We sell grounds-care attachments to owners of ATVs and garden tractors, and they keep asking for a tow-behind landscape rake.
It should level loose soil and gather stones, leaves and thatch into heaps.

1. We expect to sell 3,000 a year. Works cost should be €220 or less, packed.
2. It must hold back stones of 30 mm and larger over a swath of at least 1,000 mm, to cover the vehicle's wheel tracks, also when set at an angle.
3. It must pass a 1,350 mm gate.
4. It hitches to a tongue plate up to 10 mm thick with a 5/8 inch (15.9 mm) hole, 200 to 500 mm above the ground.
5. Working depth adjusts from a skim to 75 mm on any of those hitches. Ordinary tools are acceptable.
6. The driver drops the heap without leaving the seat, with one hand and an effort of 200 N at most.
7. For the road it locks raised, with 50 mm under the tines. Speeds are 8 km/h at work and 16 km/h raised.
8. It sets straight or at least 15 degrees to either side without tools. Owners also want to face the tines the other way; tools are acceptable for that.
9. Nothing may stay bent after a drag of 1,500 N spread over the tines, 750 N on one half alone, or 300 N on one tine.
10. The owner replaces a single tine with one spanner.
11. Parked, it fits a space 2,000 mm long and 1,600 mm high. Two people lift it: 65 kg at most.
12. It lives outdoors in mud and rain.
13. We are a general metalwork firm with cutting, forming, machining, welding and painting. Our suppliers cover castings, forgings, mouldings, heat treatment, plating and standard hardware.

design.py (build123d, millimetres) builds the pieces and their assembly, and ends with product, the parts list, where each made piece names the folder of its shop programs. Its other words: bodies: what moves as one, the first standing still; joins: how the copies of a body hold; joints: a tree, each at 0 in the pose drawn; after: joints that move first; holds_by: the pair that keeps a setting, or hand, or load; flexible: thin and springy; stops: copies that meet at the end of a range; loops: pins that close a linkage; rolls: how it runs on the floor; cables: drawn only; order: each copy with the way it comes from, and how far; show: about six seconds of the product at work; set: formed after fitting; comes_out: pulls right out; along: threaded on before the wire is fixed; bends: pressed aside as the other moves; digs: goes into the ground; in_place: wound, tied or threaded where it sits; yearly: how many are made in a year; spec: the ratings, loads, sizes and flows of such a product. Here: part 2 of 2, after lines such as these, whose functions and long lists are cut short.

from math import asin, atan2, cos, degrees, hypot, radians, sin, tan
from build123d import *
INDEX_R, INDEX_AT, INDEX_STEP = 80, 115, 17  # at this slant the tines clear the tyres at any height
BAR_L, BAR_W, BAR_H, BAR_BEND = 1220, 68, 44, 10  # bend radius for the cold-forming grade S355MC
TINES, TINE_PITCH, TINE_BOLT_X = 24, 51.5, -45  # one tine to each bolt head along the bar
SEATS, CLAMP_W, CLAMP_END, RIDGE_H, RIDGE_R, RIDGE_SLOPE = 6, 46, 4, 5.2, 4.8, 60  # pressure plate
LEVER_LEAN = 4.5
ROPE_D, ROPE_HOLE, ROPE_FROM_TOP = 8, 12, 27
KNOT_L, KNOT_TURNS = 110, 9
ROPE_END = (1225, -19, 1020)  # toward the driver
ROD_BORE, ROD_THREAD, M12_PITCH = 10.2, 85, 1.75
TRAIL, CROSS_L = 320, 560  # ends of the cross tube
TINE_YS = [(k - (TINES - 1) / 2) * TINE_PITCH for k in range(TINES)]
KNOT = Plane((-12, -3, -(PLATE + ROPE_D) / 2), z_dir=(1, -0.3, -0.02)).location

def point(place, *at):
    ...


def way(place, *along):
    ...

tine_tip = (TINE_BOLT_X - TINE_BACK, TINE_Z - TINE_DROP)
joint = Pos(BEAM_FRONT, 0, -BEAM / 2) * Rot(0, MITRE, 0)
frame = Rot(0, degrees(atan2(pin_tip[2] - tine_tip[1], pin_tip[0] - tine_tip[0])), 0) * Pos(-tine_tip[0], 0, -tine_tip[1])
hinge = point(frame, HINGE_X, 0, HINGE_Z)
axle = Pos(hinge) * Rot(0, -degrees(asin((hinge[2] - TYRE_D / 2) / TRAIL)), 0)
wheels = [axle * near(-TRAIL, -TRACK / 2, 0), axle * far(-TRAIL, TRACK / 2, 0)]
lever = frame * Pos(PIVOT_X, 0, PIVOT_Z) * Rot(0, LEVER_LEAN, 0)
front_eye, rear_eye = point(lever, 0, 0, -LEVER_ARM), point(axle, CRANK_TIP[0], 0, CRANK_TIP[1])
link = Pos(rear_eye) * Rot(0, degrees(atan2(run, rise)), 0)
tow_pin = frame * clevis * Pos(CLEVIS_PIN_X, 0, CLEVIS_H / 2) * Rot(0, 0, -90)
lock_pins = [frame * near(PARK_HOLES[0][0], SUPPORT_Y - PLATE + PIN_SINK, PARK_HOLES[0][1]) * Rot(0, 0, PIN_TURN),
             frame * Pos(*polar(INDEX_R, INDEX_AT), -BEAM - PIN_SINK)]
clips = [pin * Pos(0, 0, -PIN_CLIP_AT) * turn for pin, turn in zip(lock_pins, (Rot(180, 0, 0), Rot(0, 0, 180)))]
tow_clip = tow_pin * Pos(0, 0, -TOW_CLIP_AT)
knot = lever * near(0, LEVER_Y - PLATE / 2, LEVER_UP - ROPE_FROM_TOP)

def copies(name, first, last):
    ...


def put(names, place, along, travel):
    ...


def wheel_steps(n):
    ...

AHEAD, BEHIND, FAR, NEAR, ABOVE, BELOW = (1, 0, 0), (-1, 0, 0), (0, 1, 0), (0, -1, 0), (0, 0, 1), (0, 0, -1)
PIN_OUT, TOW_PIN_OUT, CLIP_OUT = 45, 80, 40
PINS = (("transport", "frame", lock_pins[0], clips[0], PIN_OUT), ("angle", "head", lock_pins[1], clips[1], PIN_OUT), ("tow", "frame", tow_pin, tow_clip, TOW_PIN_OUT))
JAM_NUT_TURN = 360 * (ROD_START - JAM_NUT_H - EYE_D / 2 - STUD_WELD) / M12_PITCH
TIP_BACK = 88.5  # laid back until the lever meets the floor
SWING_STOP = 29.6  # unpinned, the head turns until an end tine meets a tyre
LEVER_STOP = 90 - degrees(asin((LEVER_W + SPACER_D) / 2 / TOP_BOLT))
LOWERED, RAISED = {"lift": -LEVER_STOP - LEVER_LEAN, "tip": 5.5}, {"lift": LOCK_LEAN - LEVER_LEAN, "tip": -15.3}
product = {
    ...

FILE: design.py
    "joints": [
        # The whole rake tips about its wheel axle: as it is raised, lifted to a hitch, or laid back on its lever.
        {"name": "tip", "type": "hinge", "on": "wheel centres", "moves": "axle frame", "at": point(axle, -TRAIL, 0, 0), "axis": FAR,
         "range": [-TIP_BACK, LOWERED["tip"]], "after": {"lift": LOWERED["lift"]}, "holds_by": "hand"},
        {"name": "axle hinge", "type": "hinge", "on": "axle frame", "moves": "frame", "at": hinge, "axis": FAR},
        {"name": "lift", "type": "hinge", "on": "frame", "moves": "lever", "at": point(lever), "axis": FAR,
         "range": [-LEVER_STOP - LEVER_LEAN, LEVER_STOP - LEVER_LEAN], "after": {"tip": RAISED["tip"]}, "holds_by": "hand"},
        {"name": "link", "type": "hinge", "on": "lever", "moves": "front eye", "at": front_eye, "axis": FAR},
        {"name": "height", "type": "screw", "on": "front eye", "moves": "link rod", "at": front_eye, "axis": way(link, *BELOW), "pitch": -M12_PITCH,
         "range": [-12 * 360, 25 * 360], "after": {"jam nut": JAM_NUT_TURN}, "holds_by": ["Jam nut-1", "Link rod-1"]},
        {"name": "rear thread", "type": "screw", "on": "link rod", "moves": "rear eye", "at": rear_eye, "axis": way(link, *BELOW), "pitch": M12_PITCH},
        # The jam nut runs back as far as the weld bead on its stud
        {"name": "jam nut", "type": "screw", "on": "rear eye", "moves": "jam nut", "at": rear_eye, "axis": way(link, *BELOW), "pitch": M12_PITCH, "range": [0, JAM_NUT_TURN]},
        *[{"name": f"wheel {n}", "type": "hinge", "on": "wheel centres", "moves": f"wheel {n}", "at": point(wheels[n - 1]), "axis": FAR} for n in (1, 2)],
        {"name": "swing", "type": "hinge", "on": "frame", "moves": "head", "at": point(frame), "axis": way(frame, *ABOVE),
         "range": [-SWING_STOP, SWING_STOP], "after": {"angle pin": PIN_OUT}, "holds_by": ["Lock pin-2", "Pivot disc-1"]},
        # The pins are put in and drawn by hand; in place it is their clips that hold them
        *[joint for name, on, pin, clip_at, out in PINS for joint in (
            {"name": f"{name} pin", "type": "slide", "on": on, "moves": f"{name} pin", "at": point(pin), "axis": way(pin, *ABOVE),
             "range": [0, out], "after": {f"{name} clip": CLIP_OUT}, "comes_out": True, "holds_by": "hand"},
            {"name": f"{name} clip", "type": "slide", "on": f"{name} pin", "moves": f"{name} clip", "at": point(clip_at), "axis": way(clip_at, *BEHIND),
             "range": [0, CLIP_OUT], "comes_out": True})],
    ],
    "bends": [["R-clip-1", "Lock pin-1"], ["R-clip-2", "Lock pin-2"], ["Hairpin clip-1", "Tow pin-1"]],
    "loops": [{"between": ["rear eye", "axle frame"], "at": rear_eye, "axis": FAR}],
    "stops": [*[{"joint": "lift", "at": side * LEVER_STOP - LEVER_LEAN, "between": ["Lever-1", f"Spacer-{n}"]} for side, n in ((-1, 1), (1, 2))],
              *[{"joint": "swing", "at": side * SWING_STOP, "between": [f"Tine-{k}", f"Tyre-{n}"]} for side, k, n in ((-1, 1, 1), (1, TINES, 2))]],
    "rolls": {"along": [1, 0, 0], "wheels": [["wheel 1", "Tyre-1"], ["wheel 2", "Tyre-2"]]},
    "spec": {"size": [1730, 1220, 1400], "grams": 55000,
             "work": [{"drive": "lift", "by": "arm", "out": "axle hinge", "travel": 24}],
             "loads": [{"on": "Tine bar-1", "newtons": 1500, "way": BEHIND, "at": point(frame, tine_tip[0], 0, tine_tip[1])},  # the pull of all tine tips
                       {"on": "Tine bar-1", "newtons": 750, "way": BEHIND, "at": point(frame, tine_tip[0], BAR_L / 4, tine_tip[1])},  # one wing's share, which twists the bar
                       {"on": "Tine-12", "newtons": 300, "way": BEHIND, "at": point(frame, tine_tip[0], TINE_YS[11], tine_tip[1])},
                       {"joint": "lift", "newtons": 200}]},
    "digs": copies("Tine", 1, TINES),
    "cables": [{"d": ROPE_D, "finish": "white plastic", "through": [
        *[["lever", point(knot * KNOT, 0, 0, z), way(knot * KNOT, *ABOVE)] for z in (0, KNOT_L)], ["frame", ROPE_END, [1, 0, -0.3]]]}],
    "order": [  # each weldment is coated before anything is bolted, pressed or screwed to it
        {"put": ["Beam-1"]},
        put("Hinge cheek-1", frame, NEAR, 20), put("Hinge cheek-2", frame, FAR, 20), put("Flange-1", frame, AHEAD, 20), put("Pivot disc-1", frame, BELOW, 20),
        {"group": "drawbar", "steps": [{"put": ["Drawbar-1"]}, put("Flange-2", frame, BEHIND, 20), put("Clevis-1", frame, AHEAD, 20)]},
        put("@drawbar", frame, AHEAD, 30),
        put(copies("Short bolt", 1, 4), frame * joint, AHEAD, 50), put(copies("Locknut", 1, 4), frame * joint, BEHIND, 40),

        wheel_steps(1), wheel_steps(2),
        {"group": "axle frame", "steps": [
            {"put": ["Centre tube-1"]}, put("Hinge bush-1", axle, NEAR, 55), put("Cross tube-1", axle, BEHIND, 20), put(copies("Arm", 1, 2), axle, ABOVE, 50),
            put("Stub axle-1", axle, NEAR, 20), put("Stub axle-2", axle, FAR, 20), put("Hinge sleeve-1", axle, NEAR, 55),
            put("Crank-1", axle, ABOVE, 20), put(copies("Crank bolt", 1, 3), axle, ABOVE, 75),
            put(copies("Crank sleeve", 1, 3), axle, BELOW, 65), put(copies("Locknut", 13, 15), axle, BELOW, 30),
            *[step for n, wheel in enumerate(wheels, 1) for step in (
                put(f"@wheel {n}", wheel, ABOVE, 130), put(f"Axle ring-{n}", wheel, ABOVE, 30),
                put(f"Axle washer-{n}", wheel, ABOVE, 30), put(f"Split pin-{n}", wheel, BEHIND, 40))]]},
        put("@axle frame", axle, BEHIND, 80), put("Hinge bolt-1", frame, NEAR, 95), put("Pivot nut-1", frame, FAR, 35),

        {"group": "support", "steps": [
            {"put": ["Lever support-1"]}, put([*copies("Bracket bolt", 1, 4), "Lever bolt-1"], frame, NEAR, 50), put(copies("Spacer", 1, 5), frame, FAR, 45),
            put("Pivot washer-1", frame, FAR, 45), put("Lever-1", frame, FAR, 45), put("Pivot washer-2", frame, FAR, 45),
            put(["Pivot bracket-1", "Lock bracket-1"], frame, FAR, 35), put([*copies("Locknut", 5, 8), "Lever nut-1"], frame, FAR, 30)]},
        put("@support", frame, NEAR, 60), put(copies("Support bolt", 1, 2), frame, NEAR, 85),
        put(copies("Beam sleeve", 1, 2), frame, FAR, 75), put(copies("Locknut", 9, 10), frame, FAR, 30),

        {"group": "front eye", "steps": [{"put": ["Link eye-1"]}, put("Front stud-1", link, BELOW, 20)]},
        {"group": "link", "steps": [
            {"put": ["Link eye-2"]}, put("Rear stud-1", link, ABOVE, 20),
            put("Jam nut-1", link, ABOVE, 55), put("Link rod-1", link, ABOVE, 45), put("@front eye", link, ABOVE, 45)]},
        put(copies("Link bolt", 1, 2), frame, NEAR, 55), put("Link washer-3", frame, FAR, 50), put(copies("Link bush", 1, 2), frame, FAR, 50),
        put("@link", frame, FAR, 50), put(copies("Link washer", 1, 2), frame, FAR, 30), put(copies("Locknut", 11, 12), frame, FAR, 30),

        {"group": "head", "steps": [
            {"put": ["Saddle-1"]}, put("Swivel disc-1", frame, ABOVE, 20), put("Tine bar-1", frame, BELOW, 20),
            {"put": copies("Tine bolt", 1, TINES), "path": [way(frame, 0, 0, 32), way(frame, -130, 0, 0)]},
            put(copies("Tine", 1, TINES), frame, BELOW, 45), put(copies("Pressure plate", 1, TINES // SEATS), frame, BELOW, 40),
            put(copies("Tine nut", 1, TINES), frame, BELOW, 30)]},
        put("@head", frame, BELOW, 20), put("Centre sleeve-1", frame, ABOVE, 75), put("Centre washer-1", frame, ABOVE, 20),
        put("Centre washer-2", frame, AHEAD, 130), put("Centre nut-1", frame, AHEAD, 130), put("Centre bolt-1", frame, ABOVE, 115),

        *[step for n in (1, 2) for step in (put(f"Lock pin-{n}", lock_pins[n - 1], ABOVE, PIN_OUT), put(f"R-clip-{n}", clips[n - 1], BEHIND, CLIP_OUT))],
        put("Tow pin-1", tow_pin, ABOVE, TOW_PIN_OUT), put("Hairpin clip-1", tow_clip, BEHIND, CLIP_OUT),
        {"put": ["Rope knot-1"], "in_place": "tied"},
    ],
    "show": [
        {"move": LOWERED, "seconds": 0.8},
        {"move": {"roll": 300}, "seconds": 1},
        {"move": RAISED, "seconds": 1.2},
        {"move": {"angle clip": CLIP_OUT}, "seconds": 0.2}, {"move": {"angle pin": PIN_OUT}, "seconds": 0.2},
        {"move": {"swing": INDEX_STEP}, "seconds": 0.7},
        {"move": {"angle pin": 0}, "seconds": 0.2}, {"move": {"angle clip": 0}, "seconds": 0.2},
        {"move": LOWERED, "seconds": 1},
        {"move": {"roll": 600}, "seconds": 1},
    ],
}
